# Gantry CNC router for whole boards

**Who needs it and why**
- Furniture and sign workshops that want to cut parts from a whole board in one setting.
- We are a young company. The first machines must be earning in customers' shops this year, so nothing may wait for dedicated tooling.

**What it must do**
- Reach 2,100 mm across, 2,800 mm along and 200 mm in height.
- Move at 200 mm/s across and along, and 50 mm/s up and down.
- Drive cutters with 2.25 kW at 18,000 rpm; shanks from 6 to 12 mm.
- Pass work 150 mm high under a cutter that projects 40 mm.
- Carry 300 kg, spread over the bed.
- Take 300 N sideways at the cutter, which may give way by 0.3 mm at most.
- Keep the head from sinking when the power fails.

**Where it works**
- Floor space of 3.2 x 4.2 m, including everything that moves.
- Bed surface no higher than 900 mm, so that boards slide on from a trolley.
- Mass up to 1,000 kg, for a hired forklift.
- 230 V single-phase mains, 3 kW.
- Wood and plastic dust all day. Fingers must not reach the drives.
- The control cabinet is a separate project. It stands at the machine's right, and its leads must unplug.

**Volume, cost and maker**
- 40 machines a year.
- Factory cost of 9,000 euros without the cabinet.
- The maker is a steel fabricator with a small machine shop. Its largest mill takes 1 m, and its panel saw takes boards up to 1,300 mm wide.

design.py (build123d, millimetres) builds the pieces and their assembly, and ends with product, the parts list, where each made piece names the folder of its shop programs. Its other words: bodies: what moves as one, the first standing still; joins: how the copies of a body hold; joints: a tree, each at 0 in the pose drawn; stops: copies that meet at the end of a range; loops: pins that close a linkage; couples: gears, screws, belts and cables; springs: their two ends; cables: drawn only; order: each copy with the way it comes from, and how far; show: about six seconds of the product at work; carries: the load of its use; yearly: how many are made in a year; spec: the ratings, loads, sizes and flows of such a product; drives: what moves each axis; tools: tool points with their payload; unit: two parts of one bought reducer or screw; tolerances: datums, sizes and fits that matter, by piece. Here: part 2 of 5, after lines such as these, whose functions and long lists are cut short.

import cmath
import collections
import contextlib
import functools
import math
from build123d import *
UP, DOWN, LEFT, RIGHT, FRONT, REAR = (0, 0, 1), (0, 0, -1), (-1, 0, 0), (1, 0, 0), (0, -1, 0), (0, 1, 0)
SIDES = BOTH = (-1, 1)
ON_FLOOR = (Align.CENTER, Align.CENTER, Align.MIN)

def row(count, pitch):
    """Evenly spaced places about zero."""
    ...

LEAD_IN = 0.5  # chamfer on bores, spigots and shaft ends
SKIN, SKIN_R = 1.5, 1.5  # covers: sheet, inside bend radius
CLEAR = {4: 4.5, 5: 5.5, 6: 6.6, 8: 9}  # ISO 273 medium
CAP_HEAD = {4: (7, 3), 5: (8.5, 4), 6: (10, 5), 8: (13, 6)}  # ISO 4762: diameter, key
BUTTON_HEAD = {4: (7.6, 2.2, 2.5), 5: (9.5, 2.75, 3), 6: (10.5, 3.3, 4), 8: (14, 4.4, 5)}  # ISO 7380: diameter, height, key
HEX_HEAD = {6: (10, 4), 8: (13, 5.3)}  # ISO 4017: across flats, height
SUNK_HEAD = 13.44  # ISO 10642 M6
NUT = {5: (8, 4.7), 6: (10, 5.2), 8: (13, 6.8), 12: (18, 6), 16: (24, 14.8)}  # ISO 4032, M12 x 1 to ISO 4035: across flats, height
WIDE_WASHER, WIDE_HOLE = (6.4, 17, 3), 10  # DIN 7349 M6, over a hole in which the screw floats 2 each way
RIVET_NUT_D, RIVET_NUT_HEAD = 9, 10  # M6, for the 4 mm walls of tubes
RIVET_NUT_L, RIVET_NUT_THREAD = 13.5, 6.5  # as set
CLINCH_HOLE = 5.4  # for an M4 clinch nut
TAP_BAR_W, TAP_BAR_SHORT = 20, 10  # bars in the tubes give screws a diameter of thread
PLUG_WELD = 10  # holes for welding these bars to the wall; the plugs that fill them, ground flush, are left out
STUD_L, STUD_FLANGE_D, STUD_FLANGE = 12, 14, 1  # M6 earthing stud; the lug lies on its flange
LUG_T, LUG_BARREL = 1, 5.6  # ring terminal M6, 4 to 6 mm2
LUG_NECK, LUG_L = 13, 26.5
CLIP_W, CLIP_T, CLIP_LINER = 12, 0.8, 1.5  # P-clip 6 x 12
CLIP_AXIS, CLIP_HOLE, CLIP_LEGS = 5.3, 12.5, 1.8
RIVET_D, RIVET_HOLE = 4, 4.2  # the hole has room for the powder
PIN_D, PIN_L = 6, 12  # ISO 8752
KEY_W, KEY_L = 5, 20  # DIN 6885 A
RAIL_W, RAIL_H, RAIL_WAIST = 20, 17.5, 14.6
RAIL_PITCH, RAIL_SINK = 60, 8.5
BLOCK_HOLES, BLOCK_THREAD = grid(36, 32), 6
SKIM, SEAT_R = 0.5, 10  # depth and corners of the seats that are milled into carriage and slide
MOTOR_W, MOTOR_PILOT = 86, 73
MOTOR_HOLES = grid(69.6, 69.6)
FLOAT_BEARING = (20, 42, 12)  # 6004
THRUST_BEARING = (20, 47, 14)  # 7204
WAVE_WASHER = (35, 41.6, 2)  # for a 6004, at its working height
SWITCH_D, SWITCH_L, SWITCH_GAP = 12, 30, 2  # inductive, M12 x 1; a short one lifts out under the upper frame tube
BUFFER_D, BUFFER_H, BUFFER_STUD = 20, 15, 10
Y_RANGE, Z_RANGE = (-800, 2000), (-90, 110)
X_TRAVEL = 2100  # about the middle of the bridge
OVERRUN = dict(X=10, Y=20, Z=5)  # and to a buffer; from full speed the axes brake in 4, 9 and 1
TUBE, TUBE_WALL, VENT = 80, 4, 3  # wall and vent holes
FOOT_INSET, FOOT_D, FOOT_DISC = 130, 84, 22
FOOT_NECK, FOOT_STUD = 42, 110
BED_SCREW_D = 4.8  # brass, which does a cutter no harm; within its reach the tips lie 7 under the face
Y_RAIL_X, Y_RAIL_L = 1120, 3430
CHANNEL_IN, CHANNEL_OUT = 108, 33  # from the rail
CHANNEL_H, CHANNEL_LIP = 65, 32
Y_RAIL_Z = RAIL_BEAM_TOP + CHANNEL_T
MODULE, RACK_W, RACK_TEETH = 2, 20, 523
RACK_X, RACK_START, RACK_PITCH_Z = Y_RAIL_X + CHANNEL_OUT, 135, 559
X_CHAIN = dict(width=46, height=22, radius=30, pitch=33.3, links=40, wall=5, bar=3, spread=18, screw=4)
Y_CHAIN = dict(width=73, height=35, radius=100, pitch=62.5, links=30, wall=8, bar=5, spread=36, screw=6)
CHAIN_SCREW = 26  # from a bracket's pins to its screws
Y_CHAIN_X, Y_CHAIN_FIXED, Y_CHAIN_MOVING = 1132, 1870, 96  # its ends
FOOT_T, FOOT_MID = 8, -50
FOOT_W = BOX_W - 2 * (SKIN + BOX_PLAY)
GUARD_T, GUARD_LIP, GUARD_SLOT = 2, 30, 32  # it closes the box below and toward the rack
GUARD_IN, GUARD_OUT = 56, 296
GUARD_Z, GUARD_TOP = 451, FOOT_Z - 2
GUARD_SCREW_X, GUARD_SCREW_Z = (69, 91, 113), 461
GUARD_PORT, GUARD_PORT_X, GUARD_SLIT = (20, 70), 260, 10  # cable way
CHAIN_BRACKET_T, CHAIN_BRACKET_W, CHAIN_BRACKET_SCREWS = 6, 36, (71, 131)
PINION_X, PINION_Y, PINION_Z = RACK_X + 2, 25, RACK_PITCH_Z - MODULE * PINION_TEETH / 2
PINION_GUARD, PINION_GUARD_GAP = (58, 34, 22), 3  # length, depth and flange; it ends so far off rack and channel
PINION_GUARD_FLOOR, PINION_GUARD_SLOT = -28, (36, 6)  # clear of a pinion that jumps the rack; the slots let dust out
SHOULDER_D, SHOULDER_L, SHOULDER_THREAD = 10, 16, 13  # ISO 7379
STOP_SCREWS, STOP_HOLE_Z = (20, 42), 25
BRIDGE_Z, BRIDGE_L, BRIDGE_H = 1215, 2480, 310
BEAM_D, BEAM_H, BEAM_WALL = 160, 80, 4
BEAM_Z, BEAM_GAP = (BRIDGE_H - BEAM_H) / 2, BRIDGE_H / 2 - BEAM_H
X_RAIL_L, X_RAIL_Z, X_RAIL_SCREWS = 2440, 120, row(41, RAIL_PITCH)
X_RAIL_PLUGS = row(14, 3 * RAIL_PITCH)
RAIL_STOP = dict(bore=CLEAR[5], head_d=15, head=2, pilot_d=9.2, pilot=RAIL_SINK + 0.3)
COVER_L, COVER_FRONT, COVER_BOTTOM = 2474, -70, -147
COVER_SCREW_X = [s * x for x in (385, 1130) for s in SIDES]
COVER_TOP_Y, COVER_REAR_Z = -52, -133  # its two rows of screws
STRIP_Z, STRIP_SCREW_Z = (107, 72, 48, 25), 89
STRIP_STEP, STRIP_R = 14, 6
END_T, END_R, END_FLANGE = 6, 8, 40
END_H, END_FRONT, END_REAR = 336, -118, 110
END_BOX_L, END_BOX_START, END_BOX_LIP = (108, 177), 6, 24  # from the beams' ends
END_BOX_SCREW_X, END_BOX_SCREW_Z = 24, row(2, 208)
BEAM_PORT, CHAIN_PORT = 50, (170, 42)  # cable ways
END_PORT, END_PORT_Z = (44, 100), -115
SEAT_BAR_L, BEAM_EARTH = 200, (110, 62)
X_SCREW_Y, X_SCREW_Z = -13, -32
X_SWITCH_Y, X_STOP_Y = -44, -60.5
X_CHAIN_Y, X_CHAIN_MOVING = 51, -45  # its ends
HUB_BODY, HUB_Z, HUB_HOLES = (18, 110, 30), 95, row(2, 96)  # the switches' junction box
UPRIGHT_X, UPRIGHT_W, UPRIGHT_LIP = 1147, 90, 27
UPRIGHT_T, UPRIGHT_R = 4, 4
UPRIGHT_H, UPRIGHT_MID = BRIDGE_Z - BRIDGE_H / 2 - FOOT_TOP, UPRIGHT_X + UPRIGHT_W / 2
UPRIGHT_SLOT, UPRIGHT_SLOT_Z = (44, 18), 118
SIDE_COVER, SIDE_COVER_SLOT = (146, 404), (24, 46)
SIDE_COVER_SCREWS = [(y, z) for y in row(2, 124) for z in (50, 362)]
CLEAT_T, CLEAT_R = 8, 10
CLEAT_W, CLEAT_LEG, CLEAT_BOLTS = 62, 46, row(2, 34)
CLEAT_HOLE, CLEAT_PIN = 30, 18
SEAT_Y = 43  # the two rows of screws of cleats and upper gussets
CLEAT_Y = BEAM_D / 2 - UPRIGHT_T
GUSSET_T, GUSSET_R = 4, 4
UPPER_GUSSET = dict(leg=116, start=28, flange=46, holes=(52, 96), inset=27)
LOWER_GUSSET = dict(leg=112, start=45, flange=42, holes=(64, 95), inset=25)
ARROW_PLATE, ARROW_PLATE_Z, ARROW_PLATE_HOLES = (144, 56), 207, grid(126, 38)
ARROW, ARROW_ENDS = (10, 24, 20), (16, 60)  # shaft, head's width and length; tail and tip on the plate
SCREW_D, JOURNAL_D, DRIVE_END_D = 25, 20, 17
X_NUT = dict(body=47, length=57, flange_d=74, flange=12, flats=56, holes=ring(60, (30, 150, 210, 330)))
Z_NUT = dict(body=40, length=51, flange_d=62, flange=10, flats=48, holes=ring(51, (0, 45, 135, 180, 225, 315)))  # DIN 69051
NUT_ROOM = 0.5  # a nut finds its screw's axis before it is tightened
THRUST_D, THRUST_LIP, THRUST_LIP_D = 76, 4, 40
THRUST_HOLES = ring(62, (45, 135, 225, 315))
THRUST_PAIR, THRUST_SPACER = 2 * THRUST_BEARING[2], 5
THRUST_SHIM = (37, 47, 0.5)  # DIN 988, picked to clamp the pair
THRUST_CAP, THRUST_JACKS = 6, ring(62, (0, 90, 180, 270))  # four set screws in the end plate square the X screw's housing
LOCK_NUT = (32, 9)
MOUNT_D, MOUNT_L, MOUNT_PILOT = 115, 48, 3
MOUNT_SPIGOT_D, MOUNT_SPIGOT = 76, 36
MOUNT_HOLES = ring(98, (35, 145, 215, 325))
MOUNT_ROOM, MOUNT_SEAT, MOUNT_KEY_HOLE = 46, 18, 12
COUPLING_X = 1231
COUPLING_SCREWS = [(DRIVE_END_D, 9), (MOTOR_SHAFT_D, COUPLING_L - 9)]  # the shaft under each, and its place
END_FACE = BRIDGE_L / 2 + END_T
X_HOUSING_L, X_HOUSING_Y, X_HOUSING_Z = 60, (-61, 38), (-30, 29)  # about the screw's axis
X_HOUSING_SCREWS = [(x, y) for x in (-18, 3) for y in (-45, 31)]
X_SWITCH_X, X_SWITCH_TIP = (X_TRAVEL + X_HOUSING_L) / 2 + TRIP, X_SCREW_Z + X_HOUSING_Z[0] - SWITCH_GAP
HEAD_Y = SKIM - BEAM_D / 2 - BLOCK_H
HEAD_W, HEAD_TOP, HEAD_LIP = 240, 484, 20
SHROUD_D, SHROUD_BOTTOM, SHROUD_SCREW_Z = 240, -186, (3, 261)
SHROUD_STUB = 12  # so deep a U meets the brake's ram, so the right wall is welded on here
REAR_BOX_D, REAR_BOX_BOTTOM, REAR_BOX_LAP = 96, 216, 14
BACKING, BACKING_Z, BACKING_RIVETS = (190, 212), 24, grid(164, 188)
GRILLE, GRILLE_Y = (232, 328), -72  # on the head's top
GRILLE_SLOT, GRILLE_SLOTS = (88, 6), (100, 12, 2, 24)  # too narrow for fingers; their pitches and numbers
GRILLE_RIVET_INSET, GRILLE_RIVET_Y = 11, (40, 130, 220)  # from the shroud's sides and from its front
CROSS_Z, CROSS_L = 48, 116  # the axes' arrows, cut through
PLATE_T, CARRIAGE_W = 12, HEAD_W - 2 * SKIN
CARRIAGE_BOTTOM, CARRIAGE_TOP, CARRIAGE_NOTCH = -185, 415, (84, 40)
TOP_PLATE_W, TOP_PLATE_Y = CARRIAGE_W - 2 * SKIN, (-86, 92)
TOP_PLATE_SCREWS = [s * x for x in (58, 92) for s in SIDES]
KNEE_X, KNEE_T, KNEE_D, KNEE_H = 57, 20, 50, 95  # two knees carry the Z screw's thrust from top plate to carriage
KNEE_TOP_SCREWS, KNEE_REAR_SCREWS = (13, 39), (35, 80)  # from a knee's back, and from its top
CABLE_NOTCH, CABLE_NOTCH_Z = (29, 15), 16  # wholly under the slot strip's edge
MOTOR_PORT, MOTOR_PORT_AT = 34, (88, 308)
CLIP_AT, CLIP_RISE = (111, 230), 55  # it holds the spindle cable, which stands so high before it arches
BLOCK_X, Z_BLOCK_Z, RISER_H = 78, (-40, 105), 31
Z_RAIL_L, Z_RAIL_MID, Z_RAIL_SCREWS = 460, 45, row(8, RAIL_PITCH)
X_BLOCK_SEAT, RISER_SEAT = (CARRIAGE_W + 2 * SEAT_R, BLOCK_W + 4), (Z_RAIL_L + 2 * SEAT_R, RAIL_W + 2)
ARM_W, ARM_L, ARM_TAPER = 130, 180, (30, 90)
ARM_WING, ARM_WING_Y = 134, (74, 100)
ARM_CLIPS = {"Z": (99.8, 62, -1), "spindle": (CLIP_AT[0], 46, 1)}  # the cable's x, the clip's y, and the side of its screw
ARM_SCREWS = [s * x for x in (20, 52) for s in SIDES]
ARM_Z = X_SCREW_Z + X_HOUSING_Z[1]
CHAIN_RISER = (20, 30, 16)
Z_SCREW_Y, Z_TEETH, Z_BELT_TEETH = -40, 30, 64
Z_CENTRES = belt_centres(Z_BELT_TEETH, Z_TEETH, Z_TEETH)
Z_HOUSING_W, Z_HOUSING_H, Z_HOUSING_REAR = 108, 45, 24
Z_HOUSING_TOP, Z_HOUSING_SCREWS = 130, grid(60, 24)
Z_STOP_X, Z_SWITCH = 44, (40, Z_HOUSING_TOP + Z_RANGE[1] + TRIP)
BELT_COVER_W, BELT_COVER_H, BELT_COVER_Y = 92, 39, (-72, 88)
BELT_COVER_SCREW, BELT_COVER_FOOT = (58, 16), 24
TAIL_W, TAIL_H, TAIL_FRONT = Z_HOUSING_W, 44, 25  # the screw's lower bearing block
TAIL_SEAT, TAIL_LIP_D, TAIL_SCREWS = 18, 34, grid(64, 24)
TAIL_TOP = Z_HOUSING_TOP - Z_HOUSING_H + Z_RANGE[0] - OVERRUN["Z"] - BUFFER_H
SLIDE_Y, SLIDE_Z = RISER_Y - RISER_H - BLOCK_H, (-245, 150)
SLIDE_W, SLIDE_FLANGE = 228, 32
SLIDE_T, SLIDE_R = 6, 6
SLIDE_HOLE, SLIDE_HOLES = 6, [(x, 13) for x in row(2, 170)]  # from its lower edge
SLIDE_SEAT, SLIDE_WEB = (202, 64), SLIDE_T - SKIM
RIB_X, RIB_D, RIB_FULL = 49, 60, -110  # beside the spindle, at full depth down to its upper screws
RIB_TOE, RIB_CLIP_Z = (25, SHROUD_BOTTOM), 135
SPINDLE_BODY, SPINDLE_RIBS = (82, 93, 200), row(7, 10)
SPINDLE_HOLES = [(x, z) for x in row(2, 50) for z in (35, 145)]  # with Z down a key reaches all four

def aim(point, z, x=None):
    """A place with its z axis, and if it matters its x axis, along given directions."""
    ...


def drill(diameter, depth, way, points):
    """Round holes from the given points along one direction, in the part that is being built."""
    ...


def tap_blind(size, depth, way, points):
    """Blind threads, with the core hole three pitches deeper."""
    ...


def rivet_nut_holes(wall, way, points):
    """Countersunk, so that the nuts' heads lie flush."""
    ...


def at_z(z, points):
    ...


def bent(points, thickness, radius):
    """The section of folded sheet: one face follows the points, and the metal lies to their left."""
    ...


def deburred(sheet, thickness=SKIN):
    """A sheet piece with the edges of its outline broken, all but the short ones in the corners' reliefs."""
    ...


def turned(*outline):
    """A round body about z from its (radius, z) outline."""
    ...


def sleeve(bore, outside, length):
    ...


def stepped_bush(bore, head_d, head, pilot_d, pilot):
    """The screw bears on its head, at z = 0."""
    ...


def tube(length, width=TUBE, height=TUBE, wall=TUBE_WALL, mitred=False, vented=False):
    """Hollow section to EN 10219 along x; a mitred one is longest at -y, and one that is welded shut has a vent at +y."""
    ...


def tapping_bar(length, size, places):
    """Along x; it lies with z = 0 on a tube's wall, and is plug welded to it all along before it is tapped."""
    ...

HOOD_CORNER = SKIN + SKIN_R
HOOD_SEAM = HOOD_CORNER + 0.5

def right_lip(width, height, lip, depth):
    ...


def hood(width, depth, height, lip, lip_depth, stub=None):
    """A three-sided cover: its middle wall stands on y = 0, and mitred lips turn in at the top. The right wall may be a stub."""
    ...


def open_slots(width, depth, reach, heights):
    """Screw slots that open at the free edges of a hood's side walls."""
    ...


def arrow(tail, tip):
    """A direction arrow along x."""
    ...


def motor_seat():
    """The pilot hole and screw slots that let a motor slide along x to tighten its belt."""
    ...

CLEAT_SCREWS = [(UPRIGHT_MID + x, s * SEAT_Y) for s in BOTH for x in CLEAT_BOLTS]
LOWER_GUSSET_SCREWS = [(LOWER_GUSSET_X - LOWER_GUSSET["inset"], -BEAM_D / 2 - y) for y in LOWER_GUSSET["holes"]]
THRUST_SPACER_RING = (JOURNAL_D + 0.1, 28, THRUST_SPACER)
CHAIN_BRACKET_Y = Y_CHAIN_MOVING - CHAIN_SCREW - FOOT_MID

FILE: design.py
def belt_guard():
    """A drive box's floor, with a wall between belt and rack; it goes up over the pinion's shaft."""
    height, lips, shaft = GUARD_TOP - GUARD_Z, GUARD_IN + 2 * GUARD_T + 1, PINION_Z - GUARD_Z - 4
    with BuildPart() as guard:
        with BuildSketch(Plane.XZ):
            add(bent([(GUARD_IN, height), (GUARD_IN, 0), (GUARD_OUT, 0)], GUARD_T, GUARD_T))
        extrude(amount=FOOT_W / 2 - FOOT_T - 1.5, both=True)
        with BuildSketch(Plane.YZ.offset(lips)):
            add(bent([(-FOOT_W / 2, GUARD_LIP), (-FOOT_W / 2, 0), (FOOT_W / 2, 0), (FOOT_W / 2, GUARD_LIP)], GUARD_T, GUARD_T))
        extrude(amount=GUARD_OUT - lips)
        with BuildSketch(Plane.YZ.offset(GUARD_IN)):
            with Locations((PINION_Y - FOOT_MID, height)):
                SlotCenterToCenter(2 * (height - shaft), GUARD_SLOT, rotation=90)
        extrude(amount=GUARD_T, mode=Mode.SUBTRACT)
        drill(CLINCH_HOLE, FOOT_W, REAR, [(x, -FOOT_W / 2, GUARD_SCREW_Z - GUARD_Z) for x in GUARD_SCREW_X])
    return guard.part


def make_left_belt_guard():
    with BuildPart() as guard:
        add(belt_guard())
        mirror(about=Plane.YZ, mode=Mode.REPLACE)
    return guard.part


def make_right_belt_guard():
    """The cables leave its port by a slit, so that it comes off without unthreading them."""
    with BuildPart() as guard:
        add(belt_guard())
        with BuildSketch():
            with Locations((GUARD_PORT_X, -FOOT_MID)):
                SlotOverall(*GUARD_PORT[::-1], rotation=90)
                Rectangle(GUARD_OUT - GUARD_PORT_X, GUARD_SLIT, align=(Align.MIN, Align.CENTER))
        extrude(amount=GUARD_T, mode=Mode.SUBTRACT)
        drill(CLEAR[6], GUARD_T, UP, [(x, CHAIN_BRACKET_Y, 0) for x in CHAIN_BRACKET_SCREWS])
    return guard.part


def make_pinion_guard():
    """A cup round the pinion, whose axis lies at z = 0; its flange, at x = 0, is welded to the belt guard's wall."""
    (length, depth, flange), floor, bend = PINION_GUARD, PINION_GUARD_FLOOR, 2 * GUARD_T
    under_rack = RACK_PITCH_Z - MODULE - PINION_Z - PINION_GUARD_GAP
    under_channel = Y_RAIL_Z - CHANNEL_H - PINION_Z - PINION_GUARD_GAP
    beside, back, low = CHANNEL_OUT + PINION_GUARD_GAP - GUARD_IN, -depth - GUARD_T, floor + GUARD_T + 1
    with BuildPart() as guard:
        with BuildSketch(Plane.XZ):
            add(bent([(0, floor - flange), (0, floor), (-depth, floor), (-depth, under_channel)], GUARD_T, GUARD_T))
        extrude(amount=length / 2 - bend - 1, both=True)
        with BuildSketch(Plane.YZ.offset(bend + 1 - depth)):
            add(bent([(-length / 2, floor + bend), (-length / 2, floor - GUARD_T), (length / 2, floor - GUARD_T),
                      (length / 2, floor + bend)], GUARD_T, GUARD_T))
        extrude(amount=depth - 2 * bend - 2)
        for e in BOTH:  # the end walls follow the outline of channel and rack
            with BuildSketch(Plane.XZ.offset(e * (length - GUARD_T) / 2)):
                Polygon((back, low), (-0.5, low), (-0.5, under_rack), (beside, under_rack), (beside, under_channel + 8),
                        (beside - 8, under_channel), (back, under_channel), align=None)
            extrude(amount=GUARD_T / 2, both=True)
        with BuildSketch(Plane.XY.offset(floor - GUARD_T)):
            with Locations((-12, 0), (-24, 0)):
                SlotOverall(*PINION_GUARD_SLOT, rotation=90)
        extrude(amount=GUARD_T, mode=Mode.SUBTRACT)
    return guard.part


CHAIN_BRACKET_HOLES = [*(Y_CHAIN_X - Y_RAIL_X + x for x in row(2, Y_CHAIN["spread"])), *CHAIN_BRACKET_SCREWS]


def make_chain_bracket():
    first, last = CHAIN_BRACKET_HOLES[0], CHAIN_BRACKET_HOLES[-1]
    with BuildPart() as bracket:
        with BuildSketch():
            with Locations(((first + last) / 2, 0)):
                RectangleRounded(last - first + 24, CHAIN_BRACKET_W, 5)
        extrude(amount=CHAIN_BRACKET_T)
        drill(6, CHAIN_BRACKET_T, UP, [(x, 0, 0) for x in CHAIN_BRACKET_HOLES])
    return bracket.part


# ======== Uprights and bridge

CLEAT_LEVELS = (CLEAT_HOLE, UPRIGHT_H - CLEAT_HOLE)


def make_upright():
    """A lipped channel; its web, at x = 0, faces the bed."""
    half = BEAM_D / 2
    with BuildPart() as upright:
        with BuildSketch():
            add(bent([(UPRIGHT_W, half - UPRIGHT_LIP), (UPRIGHT_W, half), (0, half), (0, -half), (UPRIGHT_W, -half),
                      (UPRIGHT_W, UPRIGHT_LIP - half)], UPRIGHT_T, UPRIGHT_R))
        extrude(amount=UPRIGHT_H)
        with BuildSketch(Plane.YZ):
            with Locations((0, UPRIGHT_SLOT_Z)):
                SlotOverall(*UPRIGHT_SLOT, rotation=90)
        extrude(amount=UPRIGHT_T, mode=Mode.SUBTRACT)
        drill(CLEAR[8], UPRIGHT_T, RIGHT, [(0, s * SEAT_Y, UPRIGHT_H - z) for s in BOTH for z in UPPER_GUSSET["holes"]])
        drill(4, UPRIGHT_T, RIGHT, [(0, y, ARROW_PLATE_Z + z) for y, z in ARROW_PLATE_HOLES])
        drill(4, UPRIGHT_T, LEFT, [(UPRIGHT_W, y, z) for y, z in SIDE_COVER_SCREWS])
        drill(CLEAR[8], BEAM_D, REAR, [(UPRIGHT_W / 2, -half, z) for z in CLEAT_LEVELS])
        drill(PIN_D, BEAM_D, REAR, [(UPRIGHT_W / 2 - CLEAT_PIN, -half, z) for z in CLEAT_LEVELS])
        drill(CLEAR[8], BEAM_D, REAR, [(LOWER_GUSSET_SCREWS[0][0] - UPRIGHT_X, -half, z) for z in LOWER_GUSSET["holes"]])
    return upright.part


def upright_cover_sheet():
    width, height = SIDE_COVER_SLOT
    with BuildPart() as cover:
        with BuildSketch(Plane.YZ):
            RectangleRounded(*SIDE_COVER, 3, align=(Align.CENTER, Align.MIN))
            SlotOverall(2 * height, width, rotation=90, mode=Mode.SUBTRACT)
        extrude(amount=SKIN)
        drill(CLEAR[4], SKIN, RIGHT, [(0, y, z) for y, z in SIDE_COVER_SCREWS])
    return cover.part


def make_upright_cover():
    return deburred(upright_cover_sheet())


def make_cleat():
    """It is screwed down on z = 0; its standing leg bears on the upright's flange at x = 0."""
    with BuildPart() as cleat:
        with BuildSketch(Plane.XZ):
            add(bent([(0, CLEAT_LEG), (0, 0), (CLEAT_LEG, 0)], CLEAT_T, CLEAT_R))
        extrude(amount=CLEAT_W / 2, both=True)
        drill(CLEAR[8] + 1, CLEAT_T, UP, [(CLEAT_Y - SEAT_Y, y, 0) for y in CLEAT_BOLTS])
        drill(8, CLEAT_T, RIGHT, [(0, 0, CLEAT_HOLE)])
        drill(PIN_D, CLEAT_T, RIGHT, [(0, s * CLEAT_PIN, CLEAT_HOLE) for s in BOTH])
    return cleat.part


def gusset(leg, start, flange, holes, inset):
    """A triangular web on z = 0 with a flange folded up on x = 0 and on y = 0; left and right are alike."""
    bend = GUSSET_T + GUSSET_R
    with BuildPart() as part:
        with BuildSketch():
            Polygon((start, bend), (leg, bend), (leg, bend + 4), (bend + 4, leg), (bend, leg), (bend, start), align=None)
        extrude(amount=GUSSET_T)
        with BuildPart(mode=Mode.PRIVATE) as wing:
            with BuildSketch(Plane.YZ.offset(start)):
                add(bent([(0, flange), (0, 0), (bend + 2, 0)], GUSSET_T, GUSSET_R))
            extrude(amount=leg - start)
            fillet(wing.edges().filter_by(Axis.Y).group_by(Axis.Z)[-1], 8)
            drill(CLEAR[8], GUSSET_T, REAR, [(x, 0, inset) for x in holes])
        add(wing.part)
        mirror(wing.part, about=Plane(origin=(0, 0, 0), z_dir=(1, -1, 0)))
    return part.part


def make_upper_gusset():
    return gusset(**UPPER_GUSSET)


def make_lower_gusset():
    return gusset(**LOWER_GUSSET)


def make_arrow_plate():
    with BuildPart() as plate:
        with BuildSketch():
            RectangleRounded(*ARROW_PLATE, 6)
            with PolarLocations(0, 2):
                add(arrow(*ARROW_ENDS), mode=Mode.SUBTRACT)
        extrude(amount=SKIN)
        drill(CLEAR[4], SKIN, UP, at_z(0, ARROW_PLATE_HOLES))
    return plate.part


def bridge_beam(side):
    """With the holes for its rail and slot strip; side is 1 for the upper beam."""
    with BuildPart() as beam:
        add(tube(BRIDGE_L, BEAM_D, BEAM_H, BEAM_WALL))
        drill(CLEAR[5], BEAM_WALL, REAR, [(x, -BEAM_D / 2, side * (X_RAIL_Z - BEAM_Z)) for x in X_RAIL_SCREWS])
        drill(PLUG_WELD, BEAM_WALL, REAR, [(x, -BEAM_D / 2, side * (X_RAIL_Z - BEAM_Z)) for x in X_RAIL_PLUGS])
        rivet_nut_holes(BEAM_WALL, REAR, [(x, -BEAM_D / 2, side * (STRIP_SCREW_Z - BEAM_Z)) for x in COVER_SCREW_X])
    return beam.part


RAIL_BAR_L = BRIDGE_L - 2 * TAP_BAR_SHORT


def make_rail_bar():
    return tapping_bar(RAIL_BAR_L, 5, X_RAIL_SCREWS)


def make_upper_beam():
    with BuildPart() as beam:
        add(bridge_beam(1))
        rivet_nut_holes(BEAM_WALL, DOWN, [(x, COVER_TOP_Y, BEAM_H / 2) for x in COVER_SCREW_X])
    return beam.part


UPPER_GUSSET_SCREWS = [(UPRIGHT_X - x, s * SEAT_Y) for s in BOTH for x in UPPER_GUSSET["holes"]]
X_STOP = X_TRAVEL / 2 + X_HOUSING_L / 2 + OVERRUN["X"] + BUFFER_H
X_ANCHOR_SCREWS = [(CHAIN_SCREW, X_CHAIN_Y + y) for y in row(2, X_CHAIN["spread"])]
SEAT_BAR_X = BRIDGE_L / 2 - TAP_BAR_SHORT - SEAT_BAR_L / 2
SEAT_PLUGS = [(x, s * SEAT_Y) for s in BOTH for x in (UPRIGHT_X - sum(UPPER_GUSSET["holes"]) / 2, UPRIGHT_MID)]  # under gussets and cleats


def make_seat_bar():
    return tapping_bar(SEAT_BAR_L, 8, [x - SEAT_BAR_X for x, y in CLEAT_SCREWS + UPPER_GUSSET_SCREWS if y > 0])


def make_lower_beam():
    top = BEAM_H / 2
    with BuildPart() as beam:
        add(bridge_beam(-1))
        rivet_nut_holes(BEAM_WALL, FRONT, [(x, BEAM_D / 2, COVER_REAR_Z + BEAM_Z) for x in COVER_SCREW_X])
        drill(CLEAR[8], BEAM_WALL, UP, [(s * x, y, -top) for s in SIDES for x, y in CLEAT_SCREWS + UPPER_GUSSET_SCREWS])
        drill(PLUG_WELD, BEAM_WALL, UP, [(s * x, y, -top) for s in SIDES for x, y in SEAT_PLUGS])
        drill(BEAM_PORT, BEAM_WALL, UP, [(s * UPRIGHT_MID, 0, -top) for s in SIDES])
        drill(BEAM_PORT, BEAM_WALL, DOWN, [(*CHAIN_PORT, top)])
        rivet_nut_holes(BEAM_WALL, DOWN, [(s * (X_STOP + x), X_STOP_Y, top) for s in SIDES for x in STOP_SCREWS])
        drill(X_CHAIN["screw"], BEAM_WALL, DOWN, at_z(top, X_ANCHOR_SCREWS))
        drill(SWITCH_D, BEAM_WALL, DOWN, [(s * X_SWITCH_X, X_SWITCH_Y, top) for s in SIDES])
    return beam.part


def end_plate(side):
    """Welded to the beams at x = 0, with three flanges turned outward."""
    bend = END_T + END_R
    with BuildPart() as plate:
        with BuildSketch(Plane.XY.offset(-END_H / 2)):
            add(bent([(END_FLANGE, END_REAR), (0, END_REAR), (0, END_FRONT), (END_FLANGE, END_FRONT)], END_T, END_R))
        extrude(amount=END_H - bend)
        with BuildSketch(Plane.XZ.offset(-END_FRONT - bend - 1)):
            add(bent([(END_FLANGE, END_H / 2), (0, END_H / 2), (0, END_H / 2 - 2 * bend)], END_T, END_R))
        extrude(amount=-(END_REAR - END_FRONT - 2 * bend - 2))
        drill(6, END_REAR - END_FRONT, REAR, [(END_BOX_SCREW_X, END_FRONT, z) for z in END_BOX_SCREW_Z])
        if side < 0:
            mirror(about=Plane.YZ, mode=Mode.REPLACE)
    return plate.part


def left_end_plate_sheet():
    with BuildPart() as plate:
        add(end_plate(-1))
        drill(THRUST_LIP_D, END_T, LEFT, [(0, X_SCREW_Y, X_SCREW_Z)])
        drill(WIDE_HOLE, END_T, LEFT, [(0, X_SCREW_Y + y, X_SCREW_Z + z) for y, z in THRUST_HOLES])
        drill(5, END_T, LEFT, [(0, X_SCREW_Y + y, X_SCREW_Z + z) for y, z in THRUST_JACKS])
    return plate.part


def make_left_end_plate():
    return deburred(left_end_plate_sheet(), END_T)


def right_end_plate_sheet():
    with BuildPart() as plate:
        add(end_plate(1))
        drill(MOUNT_SPIGOT_D + WIDE_HOLE - 6, END_T, RIGHT, [(0, X_SCREW_Y, X_SCREW_Z)])
        drill(WIDE_HOLE, END_T, RIGHT, [(0, X_SCREW_Y + y, X_SCREW_Z + z) for y, z in MOUNT_HOLES])
        drill(4, END_T, RIGHT, [(0, y, HUB_Z) for y in HUB_HOLES])
        with BuildSketch(Plane.YZ):
            with Locations((0, END_PORT_Z)):
                SlotOverall(*END_PORT[::-1])
        extrude(amount=END_T, mode=Mode.SUBTRACT)
    return plate.part


def make_right_end_plate():
    return deburred(right_end_plate_sheet(), END_T)


END_BOX_W, END_BOX_H = END_REAR - END_FRONT + 2 * SKIN, END_H + SKIN + 1


def end_box(length):
    depth = length - END_BOX_START
    with BuildPart() as box:
        add(hood(END_BOX_W, depth, END_BOX_H, END_BOX_LIP, depth))
        open_slots(END_BOX_W, depth, END_BOX_SCREW_X - END_BOX_START, [END_H / 2 + z for z in END_BOX_SCREW_Z])
    return box.part


def make_left_end_box():
    return deburred(end_box(END_BOX_L[0]))


def make_right_end_box():
    return deburred(end_box(END_BOX_L[1]))


def bridge_cover_sheet():
    top, rear = BRIDGE_H / 2 + SKIN, BEAM_D / 2 + SKIN
    with BuildPart() as cover:
        with BuildSketch(Plane.YZ):
            add(bent([(rear, COVER_BOTTOM), (rear, top), (COVER_FRONT, top)], SKIN, SKIN_R))
        extrude(amount=COVER_L / 2, both=True)
        drill(CLEAR[6] + 1, SKIN, DOWN, [(x, COVER_TOP_Y, top) for x in COVER_SCREW_X])
        drill(CLEAR[6] + 1, SKIN, FRONT, [(x, rear, COVER_REAR_Z) for x in COVER_SCREW_X])
    return cover.part


def make_bridge_cover():
    return deburred(bridge_cover_sheet())


def slot_strip_sheet():
    """It lies on a beam's front at y = 0, and steps forward toward the slot."""
    with BuildPart() as strip:
        with BuildSketch(Plane.YZ):
            add(bent(list(zip((-STRIP_STEP, -STRIP_STEP, 0, 0), STRIP_Z[::-1])), SKIN, STRIP_R))
        extrude(amount=COVER_L / 2, both=True)
        drill(CLEAR[6], SKIN, FRONT, [(x, 0, STRIP_SCREW_Z) for x in COVER_SCREW_X])
    return strip.part


def make_slot_strip():
    return deburred(slot_strip_sheet())


def make_rail_stop():
    """It sits in the lower X rail's first hole, and keeps the blocks on the rail."""
    return stepped_bush(**RAIL_STOP)


def make_thrust_housing():
    """The cap or plate that it is screwed to, at z = 0, shuts the bearings in."""
    bore = THRUST_BEARING[1] / 2
    outside = THRUST_D / 2
    floor = THRUST_PAIR + THRUST_SHIM[2]
    end = THRUST_PAIR + THRUST_LIP
    with BuildPart() as housing:
        add(turned((bore + LEAD_IN, 0), (outside - LEAD_IN, 0), (outside, LEAD_IN), (outside, end - LEAD_IN), (outside - LEAD_IN, end),
                   (THRUST_LIP_D / 2, end), (THRUST_LIP_D / 2, floor), (bore, floor), (bore, LEAD_IN)))
        tap_blind(6, 16, UP, at_z(0, THRUST_HOLES))
    return housing.part


def make_thrust_cap():
    """It shuts the X screw's bearings in, so that their housing can be shifted and tilted on the welded end plate."""
    with BuildPart() as cap:
        add(sleeve(THRUST_LIP_D, THRUST_D, THRUST_CAP))
        drill(CLEAR[6], THRUST_CAP, UP, at_z(0, THRUST_HOLES))
    return cap.part


def make_thrust_spacer():
    return sleeve(*THRUST_SPACER_RING)


def make_motor_mount():
    """It seats on the end plate at z = 0; its spigot holds the screw's floating bearing, its room the coupling."""
    spigot, outside, seat, pilot = MOUNT_SPIGOT_D / 2, MOUNT_D / 2, FLOAT_BEARING[1] / 2, MOTOR_PILOT / 2 + 0.03
    with BuildPart() as mount:
        add(turned((seat + LEAD_IN, -MOUNT_SPIGOT), (spigot - 1, -MOUNT_SPIGOT), (spigot, 1 - MOUNT_SPIGOT), (spigot, 0), (outside, 0),
                   (outside, MOUNT_L - 1), (outside - 1, MOUNT_L),
                   (pilot + LEAD_IN, MOUNT_L), (pilot, MOUNT_L - LEAD_IN), (pilot, MOUNT_L - MOUNT_PILOT),
                   (MOUNT_ROOM / 2, MOUNT_L - MOUNT_PILOT), (MOUNT_ROOM / 2, MOUNT_SEAT - MOUNT_SPIGOT), (seat, MOUNT_SEAT - MOUNT_SPIGOT),
                   (seat, LEAD_IN - MOUNT_SPIGOT)))
        tap_blind(6, 18, DOWN, at_z(MOUNT_L, MOTOR_HOLES))
        tap_blind(6, 15, UP, at_z(0, MOUNT_HOLES))
        drill(MOUNT_KEY_HOLE, outside, RIGHT, [(0, 0, COUPLING_X + COUPLING_SCREWS[1][1] - END_FACE)])  # for the coupling's screw
    return mount.part

# ======== Head

def make_x_nut_housing():
    (front, rear), (low, high) = X_HOUSING_Y, X_HOUSING_Z
    with BuildPart() as housing:
        with Locations((0, front, low)):
            Box(X_HOUSING_L, rear - front, high - low, align=(Align.CENTER, Align.MIN, Align.MIN))
        drill(X_NUT["body"] + NUT_ROOM, X_HOUSING_L, LEFT, [(X_HOUSING_L / 2, 0, 0)])
        chamfer(housing.edges().filter_by(GeomType.CIRCLE).sort_by(Axis.X)[-1], LEAD_IN)
        tap_blind(6, 16, LEFT, [(X_HOUSING_L / 2, y, z) for y, z in X_NUT["holes"]])
        tap_blind(6, 16, DOWN, at_z(high, X_HOUSING_SCREWS))
    return housing.part


ARM_HOUSING_SCREWS = [(x, X_SCREW_Y - HEAD_Y + y) for x, y in X_HOUSING_SCREWS]
ARM_CHAIN_SCREWS = [(X_CHAIN_MOVING + CHAIN_SCREW, X_CHAIN_Y - HEAD_Y + y) for y in row(2, X_CHAIN["spread"])]


def make_nut_arm():
    """It reaches from the carriage through the bridge's slot to nut housing and drag chain; the cables are clipped to its wing."""
    (root, neck), left, right = ARM_TAPER, X_CHAIN_MOVING, X_HOUSING_L / 2
    with BuildPart() as arm:
        with BuildSketch() as outline:
            Polygon((-ARM_W / 2, 0), (ARM_W / 2, 0), (ARM_WING, root), (ARM_WING, ARM_WING_Y[0]), (right, ARM_WING_Y[1]), (right, ARM_L),
                    (left, ARM_L), (left, neck), (-ARM_W / 2, root), align=None)
            fillet(outline.vertices().filter_by(lambda v: v.Y > 0), 8)
        extrude(amount=PLATE_T)
        drill(CLEAR[6], PLATE_T, UP, at_z(0, ARM_HOUSING_SCREWS))
        drill(X_CHAIN["screw"], PLATE_T, UP, at_z(0, ARM_CHAIN_SCREWS))
        drill(5, PLATE_T, UP, [(x + side * CLIP_HOLE, y, 0) for x, y, side in ARM_CLIPS.values()])
        tap_blind(6, 15, REAR, [(x, 0, PLATE_T / 2) for x in ARM_SCREWS])
    return arm.part


def make_chain_riser():
    """It carries the X chain's moving end over the nut arm; the chain's upper run climbs to it."""
    with BuildPart() as riser:
        Box(*CHAIN_RISER, align=ON_FLOOR)
        drill(CLEAR[X_CHAIN["screw"]], CHAIN_RISER[2], UP, [(0, y, 0) for y in row(2, X_CHAIN["spread"])])
    return riser.part


X_BLOCKS = [(s * BLOCK_X, level * X_RAIL_Z) for level in BOTH for s in SIDES]
X_BLOCK_SCREWS = [(x + dx, z + dz) for x, z in X_BLOCKS for dx, dz in BLOCK_HOLES]
Z_STOP = Z_HOUSING_TOP + Z_RANGE[1] + OVERRUN["Z"] + BUFFER_H
SHROUD_EDGES = list(zip((CARRIAGE_W / 2, TOP_PLATE_W / 2), SHROUD_SCREW_Z))
CARRIAGE_KNEE_SCREWS = [(s * KNEE_X, 0, CARRIAGE_TOP - z) for s in SIDES for z in KNEE_REAR_SCREWS]
CARRIAGE_TAIL_SCREWS = [(x, 0, TAIL_TOP - TAIL_H / 2 + z) for x, z in TAIL_SCREWS]
TOP_KNEE_SCREWS = [(s * KNEE_X, -PLATE_T - y) for s in SIDES for y in KNEE_TOP_SCREWS]


def carriage_blank():
    with BuildPart() as plate:
        with BuildSketch(Plane.XZ):
            with Locations((0, CARRIAGE_BOTTOM)):
                Rectangle(CARRIAGE_W, REAR_BOX_BOTTOM - 2 - CARRIAGE_BOTTOM, align=(Align.CENTER, Align.MIN))
                Rectangle(TOP_PLATE_W, CARRIAGE_TOP - CARRIAGE_BOTTOM, align=(Align.CENTER, Align.MIN))
            with Locations((0, CARRIAGE_TOP)):
                RectangleRounded(CARRIAGE_NOTCH[0], 2 * CARRIAGE_NOTCH[1], 6, mode=Mode.SUBTRACT)
            with Locations((CARRIAGE_W / 2, CABLE_NOTCH_Z)):
                SlotOverall(2 * CABLE_NOTCH[0], CABLE_NOTCH[1], mode=Mode.SUBTRACT)
        extrude(amount=PLATE_T)
        drill(MOTOR_PORT, PLATE_T, FRONT, [(MOTOR_PORT_AT[0], 0, MOTOR_PORT_AT[1])])
    return plate.part


def make_carriage_plate():
    """Milled seats on its back, at y = 0, take the X blocks, and on its front the Z rails' risers."""
    with BuildPart() as plate:
        add(carriage_blank())
        with BuildSketch(Plane.XZ):
            with Locations(*[(0, level * X_RAIL_Z) for level in BOTH]):
                RectangleRounded(*X_BLOCK_SEAT, SEAT_R)
        extrude(amount=SKIM, mode=Mode.SUBTRACT)
        with BuildSketch(Plane.XZ.offset(PLATE_T)):
            with Locations(*[(s * BLOCK_X, Z_RAIL_MID) for s in SIDES]):
                RectangleRounded(*RISER_SEAT, SEAT_R, rotation=90)
        extrude(amount=-SKIM, mode=Mode.SUBTRACT)
        drill(CLEAR[5], PLATE_T, FRONT, [(x, 0, z) for x, z in X_BLOCK_SCREWS])
        drill(5, PLATE_T, FRONT, [(s * BLOCK_X, 0, Z_RAIL_MID + z) for s in SIDES for z in Z_RAIL_SCREWS])
        drill(5, PLATE_T, FRONT, [(CLIP_AT[0] - CLIP_HOLE, 0, CLIP_AT[1])])
        drill(CLEAR[8], PLATE_T, FRONT, CARRIAGE_TAIL_SCREWS)
        drill(CLEAR[8] + 1, PLATE_T, FRONT, CARRIAGE_KNEE_SCREWS)
        drill(6, PLATE_T, FRONT, [(Z_STOP_X, 0, Z_STOP + z) for z in STOP_SCREWS])
        drill(SWITCH_D, PLATE_T, FRONT, [(Z_SWITCH[0], 0, Z_SWITCH[1])])
        with Locations(*[aim((x, -PLATE_T, ARM_Z + PLATE_T / 2), FRONT) for x in ARM_SCREWS]):
            CounterSinkHole(CLEAR[6] / 2, SUNK_HEAD / 2, PLATE_T, 90)
        tap_blind(6, 15, DOWN, [(x, -PLATE_T / 2, CARRIAGE_TOP) for x in TOP_PLATE_SCREWS])
        for s in SIDES:
            tap_blind(6, 12, (-s, 0, 0), [(s * x, -PLATE_T / 2, z) for x, z in SHROUD_EDGES])
    return plate.part


BELT_COVER_SCREWS = [(s * BELT_COVER_SCREW[0], BELT_COVER_SCREW[1]) for s in SIDES]


def make_top_plate():
    front, rear = TOP_PLATE_Y
    with BuildPart() as plate:
        with BuildSketch() as outline:
            half = [(THRUST_D / 2 + 4, front), (TOP_PLATE_W / 2, -2 * PLATE_T), (TOP_PLATE_W / 2, PLATE_T), (MOTOR_W / 2 + 8, rear)]
            Polygon(*half, *[(-x, y) for x, y in half[::-1]], align=None)
            fillet(outline.vertices(), 6)
            with Locations(Pos(0, Z_SCREW_Y + Z_CENTRES) * Rot(0, 0, 90)):
                add(motor_seat(), mode=Mode.SUBTRACT)
        extrude(amount=PLATE_T)
        drill(THRUST_LIP_D, PLATE_T, UP, [(0, Z_SCREW_Y, 0)])
        drill(CLEAR[6], PLATE_T, UP, [(x, Z_SCREW_Y + y, 0) for x, y in THRUST_HOLES] + [(x, -PLATE_T / 2, 0) for x in TOP_PLATE_SCREWS])
        drill(CLEAR[8], PLATE_T, UP, at_z(0, TOP_KNEE_SCREWS))
        drill(5, PLATE_T, UP, at_z(0, BELT_COVER_SCREWS))
        for s in SIDES:
            tap_blind(6, 12, (-s, 0, 0), [(s * TOP_PLATE_W / 2, -PLATE_T / 2, PLATE_T / 2)])
    return plate.part


def make_knee():
    """Its back, at y = 0, lies on the carriage plate, and its top, at z = 0, under the top plate."""
    with BuildPart() as knee:
        Box(KNEE_T, KNEE_D, KNEE_H, align=(Align.CENTER, Align.MAX, Align.MAX))
        tap_blind(8, 20, DOWN, [(0, -y, 0) for y in KNEE_TOP_SCREWS])
        tap_blind(8, 20, FRONT, [(0, 0, -z) for z in KNEE_REAR_SCREWS])
    return knee.part


def make_belt_cover():
    """It stands on the top plate, and keeps fingers from the Z belt under the head's grille."""
    (front, rear), (screw_x, screw_y), half = BELT_COVER_Y, BELT_COVER_SCREW, BELT_COVER_W / 2
    side = [(screw_x + 8, SKIN), (half, SKIN), (half, BELT_COVER_H)]
    with BuildPart() as cover:
        with BuildSketch(Plane.XZ.offset(-rear)):
            add(bent([*side, *[(-x, z) for x, z in side[::-1]]], SKIN, SKIN_R))
        extrude(amount=rear - front - HOOD_SEAM)
        with BuildSketch():  # only a foot round each screw is left of the flanges
            Rectangle(TOP_PLATE_W, TOP_PLATE_W)
            with Locations((0, screw_y)):
                Rectangle(TOP_PLATE_W, BELT_COVER_FOOT, mode=Mode.SUBTRACT)
        extrude(amount=HOOD_CORNER + 1, mode=Mode.SUBTRACT)
        with BuildSketch(Plane.YZ):
            add(bent([(front + 2 * HOOD_CORNER, BELT_COVER_H), (front, BELT_COVER_H), (front, HOOD_CORNER)], SKIN, SKIN_R))
        extrude(amount=half - HOOD_SEAM, both=True)
        drill(CLEAR[5], SKIN, UP, at_z(0, BELT_COVER_SCREWS))
    return cover.part


def make_rail_riser():
    with BuildPart() as riser:
        Box(Z_RAIL_L, RAIL_W, RISER_H, align=ON_FLOOR)
        drill(CLEAR[5], RISER_H, DOWN, [(x, 0, RISER_H) for x in Z_RAIL_SCREWS])
    return riser.part


def make_tail_block():
    """The Z screw's floating bearing slides in it; its top, at z = 0, carries the lower buffers."""
    rear = -PLATE_T - Z_SCREW_Y
    with BuildPart() as block:
        with Locations((0, -TAIL_FRONT, 0)):
            Box(TAIL_W, TAIL_FRONT + rear, TAIL_H, align=(Align.CENTER, Align.MIN, Align.MAX))
        drill(FLOAT_BEARING[1], TAIL_SEAT, DOWN, [(0, 0, 0)])
        drill(TAIL_LIP_D, TAIL_H, DOWN, [(0, 0, 0)])
        chamfer(block.edges().filter_by(GeomType.CIRCLE).sort_by(Axis.Z)[-1], LEAD_IN)
        tap_blind(6, 12, DOWN, [(s * Z_STOP_X, 0, 0) for s in SIDES])
        tap_blind(8, 20, FRONT, [(x, rear, z - TAIL_H / 2) for x, z in TAIL_SCREWS])
    return block.part


def make_z_nut_housing():
    """The nut's flange seats on its top, at z = 0."""
    front = SLIDE_Y - Z_SCREW_Y
    with BuildPart() as housing:
        with Locations((0, front, 0)):
            Box(Z_HOUSING_W, Z_HOUSING_REAR - front, Z_HOUSING_H, align=(Align.CENTER, Align.MIN, Align.MAX))
        drill(Z_NUT["body"] + NUT_ROOM, Z_HOUSING_H, DOWN, [(0, 0, 0)])
        chamfer(housing.edges().filter_by(GeomType.CIRCLE).sort_by(Axis.Z)[-1], LEAD_IN)
        tap_blind(6, 12, DOWN, at_z(0, Z_NUT["holes"]))
        tap_blind(8, 16, REAR, [(x, front, z - Z_HOUSING_H / 2) for x, z in Z_HOUSING_SCREWS])
    return housing.part


Z_BLOCKS = [(s * BLOCK_X, z) for s in SIDES for z in Z_BLOCK_Z]
Z_BLOCK_SCREWS = [(x + dx, z + dz) for x, z in Z_BLOCKS for dz, dx in BLOCK_HOLES]
SLIDE_HOUSING_SCREWS = [(x, Z_HOUSING_TOP - Z_HOUSING_H / 2 + z) for x, z in Z_HOUSING_SCREWS]
SLIDE_SPINDLE_SCREWS = [(x, SLIDE_Z[0] + z) for x, z in SPINDLE_HOLES]


def slide_channel():
    half, edge = SLIDE_W / 2, SLIDE_FLANGE - SLIDE_WEB
    with BuildPart() as channel:
        with BuildSketch(Plane.XY.offset(SLIDE_Z[0])):
            add(bent([(-half, edge), (-half, -SLIDE_WEB), (half, -SLIDE_WEB), (half, edge)], SLIDE_T, SLIDE_R))
        extrude(amount=SLIDE_Z[1] - SLIDE_Z[0])
        drill(CLEAR[8], SLIDE_T, REAR, [(x, -SLIDE_WEB, z) for x, z in SLIDE_HOUSING_SCREWS + SLIDE_SPINDLE_SCREWS])
        drill(SLIDE_HOLE, SLIDE_T, REAR, [(x, -SLIDE_WEB, SLIDE_Z[0] + z) for x, z in SLIDE_HOLES])
    return channel.part


def make_spindle_slide():
    """A channel with two milled seats, at y = 0, for the Z blocks and the nut's housing."""
    with BuildPart() as slide:
        add(slide_channel())
        with BuildSketch(Plane.XZ):
            with Locations(*[(0, z) for z in Z_BLOCK_Z]):
                RectangleRounded(*SLIDE_SEAT, SEAT_R)
        extrude(amount=-SKIM, mode=Mode.SUBTRACT)
        drill(CLEAR[5], SLIDE_WEB, FRONT, [(x, 0, z) for x, z in Z_BLOCK_SCREWS])
    return slide.part


RIB_CLIP_Y = -SPINDLE_BODY[1] / 2


def make_slide_rib():
    """Its edge y = 0 is stitch welded to the slide's front; the right one carries the spindle cable's clip."""
    (toe, low), top = RIB_TOE, SLIDE_Z[1]
    with BuildPart() as rib:
        with BuildSketch(Plane.YZ) as outline:
            Polygon((0, low), (0, top), (-RIB_D, top), (-RIB_D, RIB_FULL), (-toe, low), align=None)
            fillet(outline.vertices().filter_by(lambda v: v.X < 0), 5)
        extrude(amount=SLIDE_T / 2, both=True)
        drill(SLIDE_HOLE, SLIDE_T, RIGHT, [(-SLIDE_T / 2, RIB_CLIP_Y + CLIP_HOLE, RIB_CLIP_Z)])
    return rib.part


TOP_SCREW_Z = CARRIAGE_TOP + PLATE_T / 2


SHROUD_H = HEAD_TOP - SHROUD_BOTTOM
GRILLE_RIVETS = {s: [(s * (HEAD_W / 2 - GRILLE_RIVET_INSET), y) for y in GRILLE_RIVET_Y] for s in SIDES}  # from the shroud's front


def shroud_edge(part):
    """The rounded lower corner and the screw slots at a side wall's rear edge."""
    fillet(part.edges().filter_by(Axis.X).group_by(Axis.Z)[0].group_by(Axis.Y)[-1], 10)
    open_slots(HEAD_W, SHROUD_D, PLATE_T / 2, [z - SHROUD_BOTTOM for z in (*SHROUD_SCREW_Z, TOP_SCREW_Z)])


def shroud_sheet():
    with BuildPart() as shroud:
        add(hood(HEAD_W, SHROUD_D, SHROUD_H, HEAD_LIP, SHROUD_D, SHROUD_STUB))
        shroud_edge(shroud)
        drill(RIVET_HOLE, SKIN, REAR, [(x, 0, BACKING_Z + z - SHROUD_BOTTOM) for x, z in BACKING_RIVETS])
        drill(RIVET_HOLE, SKIN, DOWN, at_z(SHROUD_H, GRILLE_RIVETS[-1]))
        with BuildSketch(Plane.XZ):
            with Locations((0, CROSS_Z - SHROUD_BOTTOM)):
                with PolarLocations(0, 4):
                    add(arrow(0, CROSS_L / 2))
        extrude(amount=-SKIN, mode=Mode.SUBTRACT)
    return shroud.part


def make_shroud():
    return deburred(shroud_sheet())


def shroud_side_sheet():
    with BuildPart() as side:
        with Locations((HEAD_W / 2, 0, 0)):
            Box(SKIN, SHROUD_D, SHROUD_H - HOOD_CORNER, align=(Align.MAX, Align.MIN, Align.MIN))
        add(right_lip(HEAD_W, SHROUD_H, HEAD_LIP, SHROUD_D))
        split(bisect_by=Plane.XZ.offset(-SHROUD_STUB), keep=Keep.BOTTOM)
        shroud_edge(side)
        drill(RIVET_HOLE, SKIN, DOWN, at_z(SHROUD_H, GRILLE_RIVETS[1]))
    return side.part


def make_shroud_side():
    return deburred(shroud_side_sheet())


def make_backing_plate():
    with BuildPart() as plate:
        with BuildSketch():
            RectangleRounded(*BACKING, 6)
        extrude(amount=SKIN)
        drill(RIVET_HOLE, SKIN, UP, at_z(0, BACKING_RIVETS))
    return plate.part


def head_grille_sheet():
    """It is riveted to the shroud's lips, and lies loose on the rear box."""
    with BuildPart() as grille:
        with BuildSketch():
            RectangleRounded(*GRILLE, 6)
            with GridLocations(*GRILLE_SLOTS):
                SlotOverall(*GRILLE_SLOT, mode=Mode.SUBTRACT)
        extrude(amount=SKIN)
        drill(RIVET_HOLE, SKIN, UP, [(x, y - SHROUD_D - GRILLE_Y, 0) for s in SIDES for x, y in GRILLE_RIVETS[s]])
    return grille.part


def make_head_grille():
    return deburred(head_grille_sheet())


def rear_box_sheet():
    """Its sides lap inside the shroud, under the same screws."""
    depth = REAR_BOX_D + REAR_BOX_LAP
    with BuildPart() as box:
        add(hood(CARRIAGE_W, depth, HEAD_TOP - REAR_BOX_BOTTOM, HEAD_LIP, REAR_BOX_D - 0.5))
        drill(CLEAR[6] + 1, CARRIAGE_W, RIGHT,
              [(-CARRIAGE_W / 2, REAR_BOX_D + PLATE_T / 2, z - REAR_BOX_BOTTOM) for z in (SHROUD_SCREW_Z[1], TOP_SCREW_Z)])
    return box.part


def make_rear_box():
    return deburred(rear_box_sheet())


# ======== Bought parts

def hexagon(flats, z, height, mode=Mode.ADD):
    with BuildSketch(Plane.XY.offset(z), mode=Mode.PRIVATE) as outline:
        RegularPolygon(flats / 2, 6, major_radius=False)
    extrude(outline.sketch, amount=height, mode=mode)


def shank(size, length):
    return [(0, -length), (size / 2 - LEAD_IN, -length), (size / 2, LEAD_IN - length)]


@functools.cache
def cap_screw(size, length):
    head, key = CAP_HEAD[size]
    with BuildPart() as screw:
        add(turned(*shank(size, length), (size / 2, 0), (head / 2, 0), (head / 2, 0.9 * size), (head / 2 - 0.1 * size, size), (0, size)))
        hexagon(key, size, -0.55 * size, Mode.SUBTRACT)
    return screw.part


@functools.cache
def button_screw(size, length):
    head, height, key = BUTTON_HEAD[size]
    with BuildPart() as screw:
        with BuildSketch(Plane.XZ):
            with BuildLine():
                Polyline((0.62 * key, height), (0, height), *shank(size, length), (size / 2, 0), (head / 2, 0), (head / 2, 0.15 * height))
                RadiusArc((head / 2, 0.15 * height), (0.62 * key, height), -0.55 * head)
            make_face()
        revolve(axis=Axis.Z)
        hexagon(key, height, -0.6 * height, Mode.SUBTRACT)
    return screw.part


def sunk_screw(length):
    with BuildPart() as screw:
        add(turned(*shank(6, length), (3, 3 - SUNK_HEAD / 2), (SUNK_HEAD / 2, 0), (0, 0)))
        hexagon(4, 0, -2.6, Mode.SUBTRACT)
    return screw.part


def hex_bolt(size, length):
    flats, height = HEX_HEAD[size]
    with BuildPart() as bolt:
        add(turned(*shank(size, length), (size / 2, 0), (0, 0)))
        hexagon(flats, 0, height)
    return bolt.part


def bed_screw(length):
    r = BED_SCREW_D / 2
    with BuildPart() as screw:
        add(turned((0, -length), (0.5, -length), (r, 3 - length), (r, 0), (4.55, 0), (4.55, 2.3), (3, 3.7), (0, 3.7)))
        with Locations((0, 0, 3.7), Pos(0, 0, 3.7) * Rot(0, 0, 90)):
            Box(5, 1, 4, mode=Mode.SUBTRACT)
    return screw.part


@functools.cache
def nut(size):
    flats, height = NUT[size]
    with BuildPart() as part:
        hexagon(flats, 0, height)
        drill(size, height, UP, [(0, 0, 0)])
    return part.part


def blind_rivet(grip):
    """Drawn as set, with its mandrel."""
    r = RIVET_D / 2
    return turned((0, -grip - 5), (r, -grip - 5), (2.9, -grip - 1.6), (2.6, -grip), (r, -grip), (r, 0), (4.2, 0), (4.2, 0.6), (2.7, 1.4),
                  (1.2, 1.7), (1.2, 0.5), (0, 0.5))


def make_rivet_nut():
    """Drawn as set in a tube's wall, with its head flush at z = 0."""
    r, head, neck, fold = RIVET_NUT_D / 2, RIVET_NUT_HEAD / 2, RIVET_NUT_THREAD - RIVET_NUT_L, -TUBE_WALL - 1.8
    return turned((3.6, 0), (head, 0), (r, r - head), (r, -TUBE_WALL), (6, -TUBE_WALL), (6, fold), (r, fold), (r, -RIVET_NUT_L),
                  (3, -RIVET_NUT_L), (3, neck), (3.6, neck))


def clinch_nut():
    return turned((2, -0.9), (CLINCH_HOLE / 2, -0.9), (CLINCH_HOLE / 2, 0), (3.95, 0), (3.95, 2), (2, 2))


def make_weld_stud():
    r = STUD_FLANGE_D / 2
    return turned((0, 0), (r, 0), (r, STUD_FLANGE), (3, STUD_FLANGE), (3, STUD_L - LEAD_IN), (3 - LEAD_IN, STUD_L), (0, STUD_L))


def make_earth_lug():
    """The ring lies on z = 0, and the lead leaves its barrel along +x."""
    with BuildPart() as lug:
        with BuildSketch():
            Circle(6)
            Rectangle(LUG_NECK - 0.2, 0.85 * LUG_BARREL, align=(Align.MIN, Align.CENTER))
            Circle(3.2, mode=Mode.SUBTRACT)
        extrude(amount=LUG_T)
        with Locations(aim((LUG_NECK - 0.8, 0, LUG_BARREL / 2), RIGHT)):
            add(sleeve(LUG_BARREL - 2 * LUG_T, LUG_BARREL, 6.2))
    return lug.part


def make_lug_sleeve():
    with BuildPart() as part:
        with Locations(aim((LUG_NECK, 0, LUG_BARREL / 2), RIGHT)):
            add(sleeve(LUG_BARREL + 0.06, 6.7, LUG_L - LUG_NECK))
    return part.part


def make_clip_band():
    """It lies on z = 0, and the cable runs along y."""
    loop, bend, upper, end = CLIP_AXIS - CLIP_T / 2, 1.5 + CLIP_T / 2, CLIP_LEGS - CLIP_T / 2, CLIP_HOLE + CLIP_W / 2
    fall = math.degrees(math.asin((CLIP_AXIS - upper - bend) / (loop + bend)))
    knee = (loop + bend) * math.cos(math.radians(fall))
    with BuildPart() as band:
        with BuildLine(Plane.XZ) as path:
            Line((end, CLIP_T / 2), (0, CLIP_T / 2))
            CenterArc((0, CLIP_AXIS), loop, -90, -270 - fall)
            CenterArc((knee, upper + bend), bend, 180 - fall, 90 + fall)
            Line((knee, upper), (end, upper))
        with BuildSketch(Plane(origin=(end, 0, CLIP_T / 2), x_dir=REAR, z_dir=LEFT)):
            Rectangle(CLIP_W, CLIP_T)
        sweep(path=path.line)
        drill(5.3, CLIP_LEGS, UP, [(CLIP_HOLE, 0, 0)])
        fillet(band.edges().filter_by(Axis.Z).group_by(Axis.X)[-1], 0.4 * CLIP_W)
    return band.part


def make_clip_liner():
    """A rubber channel over the band's edges; the screw presses its lips flat."""
    with BuildPart() as liner:
        with BuildSketch(Plane.YZ) as channel:
            with Locations((0, CLIP_LINER / 2)):
                Rectangle(CLIP_W + 2.4, 2 * CLIP_T + CLIP_LINER)
            with Locations((0, CLIP_T / 2)):
                Rectangle(CLIP_W + 0.1, CLIP_T + 0.1, mode=Mode.SUBTRACT)
            with Locations((0, -0.5)):
                Rectangle(CLIP_W - 4, 1.2, mode=Mode.SUBTRACT)
        extrude(amount=3.6)
        revolve(channel.sketch, axis=Axis((0, 0, CLIP_AXIS), REAR), revolution_arc=274)
        split(bisect_by=Plane.XY)
    return liner.part


def make_wave_washer():
    """Three waves of 0.5 sheet, pressed from 4 high."""
    bore, outside, height = WAVE_WASHER
    wave, turns = (height - 0.5) / 2, [math.radians(a) for a in range(0, 360, 10)]
    rims = [Edge.make_spline([(d / 2 * math.cos(a), d / 2 * math.sin(a), wave + wave * math.cos(3 * a)) for a in turns], periodic=True)
            for d in (bore, outside)]
    with BuildPart() as washer:
        extrude(Face.make_surface_from_curves(*rims), amount=0.5, dir=UP)
    return washer.part


def make_spring_pin():
    with BuildPart() as pin:
        add(sleeve(PIN_D - 2.4, PIN_D, PIN_L))
        Box(PIN_D, 0.6, PIN_L, align=(Align.MIN, Align.CENTER, Align.MIN), mode=Mode.SUBTRACT)
    return pin.part


def make_shoulder_screw():
    r, top = SHOULDER_D / 2 - 0.01, SHOULDER_L
    with BuildPart() as screw:
        add(turned(*shank(8, SHOULDER_THREAD), (4, 0), (r, 0), (r, top), (8, top), (8, top + 6.4), (7.4, top + 7), (0, top + 7)))
        hexagon(5, top + 7, -4.2, Mode.SUBTRACT)
    return screw.part


def make_key():
    with BuildPart() as key:
        with BuildSketch(Plane.YZ):
            SlotOverall(KEY_L, KEY_W, rotation=90)
        extrude(amount=KEY_W)
    return key.part


def circlip(bore, outside, thickness):
    with BuildPart() as clip:
        add(sleeve(bore, outside, thickness))
        Box(outside, 3.6, thickness, align=(Align.MIN, Align.CENTER, Align.MIN), mode=Mode.SUBTRACT)
    return clip.part


def raceway(bore, outside, width, play):
    """The inner ring's outside with the groove that the balls run in, as (radius, z), seen from so far off it."""
    r, middle = (bore + 0.32 * (outside - bore)) / 2 + play, width / 2
    return [(r, middle + 2), (r - 1, middle + 1), (r - 1, middle - 1), (r, middle - 2)]


def inner_ring(bore, outside, width):
    groove = raceway(bore, outside, width, 0)
    return turned((bore / 2, 0), (bore / 2, width), (groove[0][0], width), *groove, (groove[0][0], 0))


def outer_ring(bore, outside, width):
    """With balls, cage and seals as one recessed band."""
    balls, shoulder = raceway(bore, outside, width, 0.1), (outside - 0.28 * (outside - bore)) / 2
    return turned((balls[0][0], 0.3), (shoulder, 0.3), (shoulder, 0), (outside / 2, 0), (outside / 2, width), (shoulder, width),
                  (shoulder, width - 0.3), (balls[0][0], width - 0.3), *balls)


def make_lock_nut():
    diameter, height = LOCK_NUT
    with BuildPart() as part:
        add(sleeve(JOURNAL_D, diameter, height))
        with PolarLocations(diameter / 2, 4):
            Box(4, 4, height, align=ON_FLOOR, mode=Mode.SUBTRACT)
    return part.part


def make_levelling_foot():
    r = FOOT_D / 2
    with BuildPart() as foot:
        with BuildSketch(Plane.XZ):
            with BuildLine():
                Polyline((9, FOOT_DISC), (9, FOOT_NECK), (8, FOOT_NECK), (8, FOOT_NECK + FOOT_STUD), (0, FOOT_NECK + FOOT_STUD), (0, 0),
                         (r - 3, 0), (r - 3, 4), (r, 5), (r, 10))
                ThreePointArc((r, 10), (r - 3, 15), (r - 10, 18))
                Line((r - 10, 18), (9, FOOT_DISC))
            make_face()
        revolve(axis=Axis.Z)
        hexagon(21, FOOT_NECK, -12)
    return foot.part


def rail_section(play):
    w, n, h = RAIL_W / 2 + play, RAIL_WAIST / 2 + play, RAIL_H
    half = [(w, -play), (w, 0.45 * h), (n, 0.58 * h), (n, 0.68 * h), (w, 0.8 * h), (w, 0.95 * h + play), (w - 0.05 * h, h + play)]
    with BuildSketch(Plane.YZ, mode=Mode.PRIVATE) as section:
        Polygon(*half, *[(-y, z) for y, z in half[::-1]], align=None)
    return section.sketch


def profile_rail(length):
    with BuildPart() as rail:
        extrude(rail_section(0), amount=length / 2, both=True)
        holes = [(x, 0, RAIL_H) for x in row((length - 14) // RAIL_PITCH + 1, RAIL_PITCH)]
        drill(6, RAIL_H, DOWN, holes)
        drill(9.5, RAIL_SINK, DOWN, holes)
    return rail.part
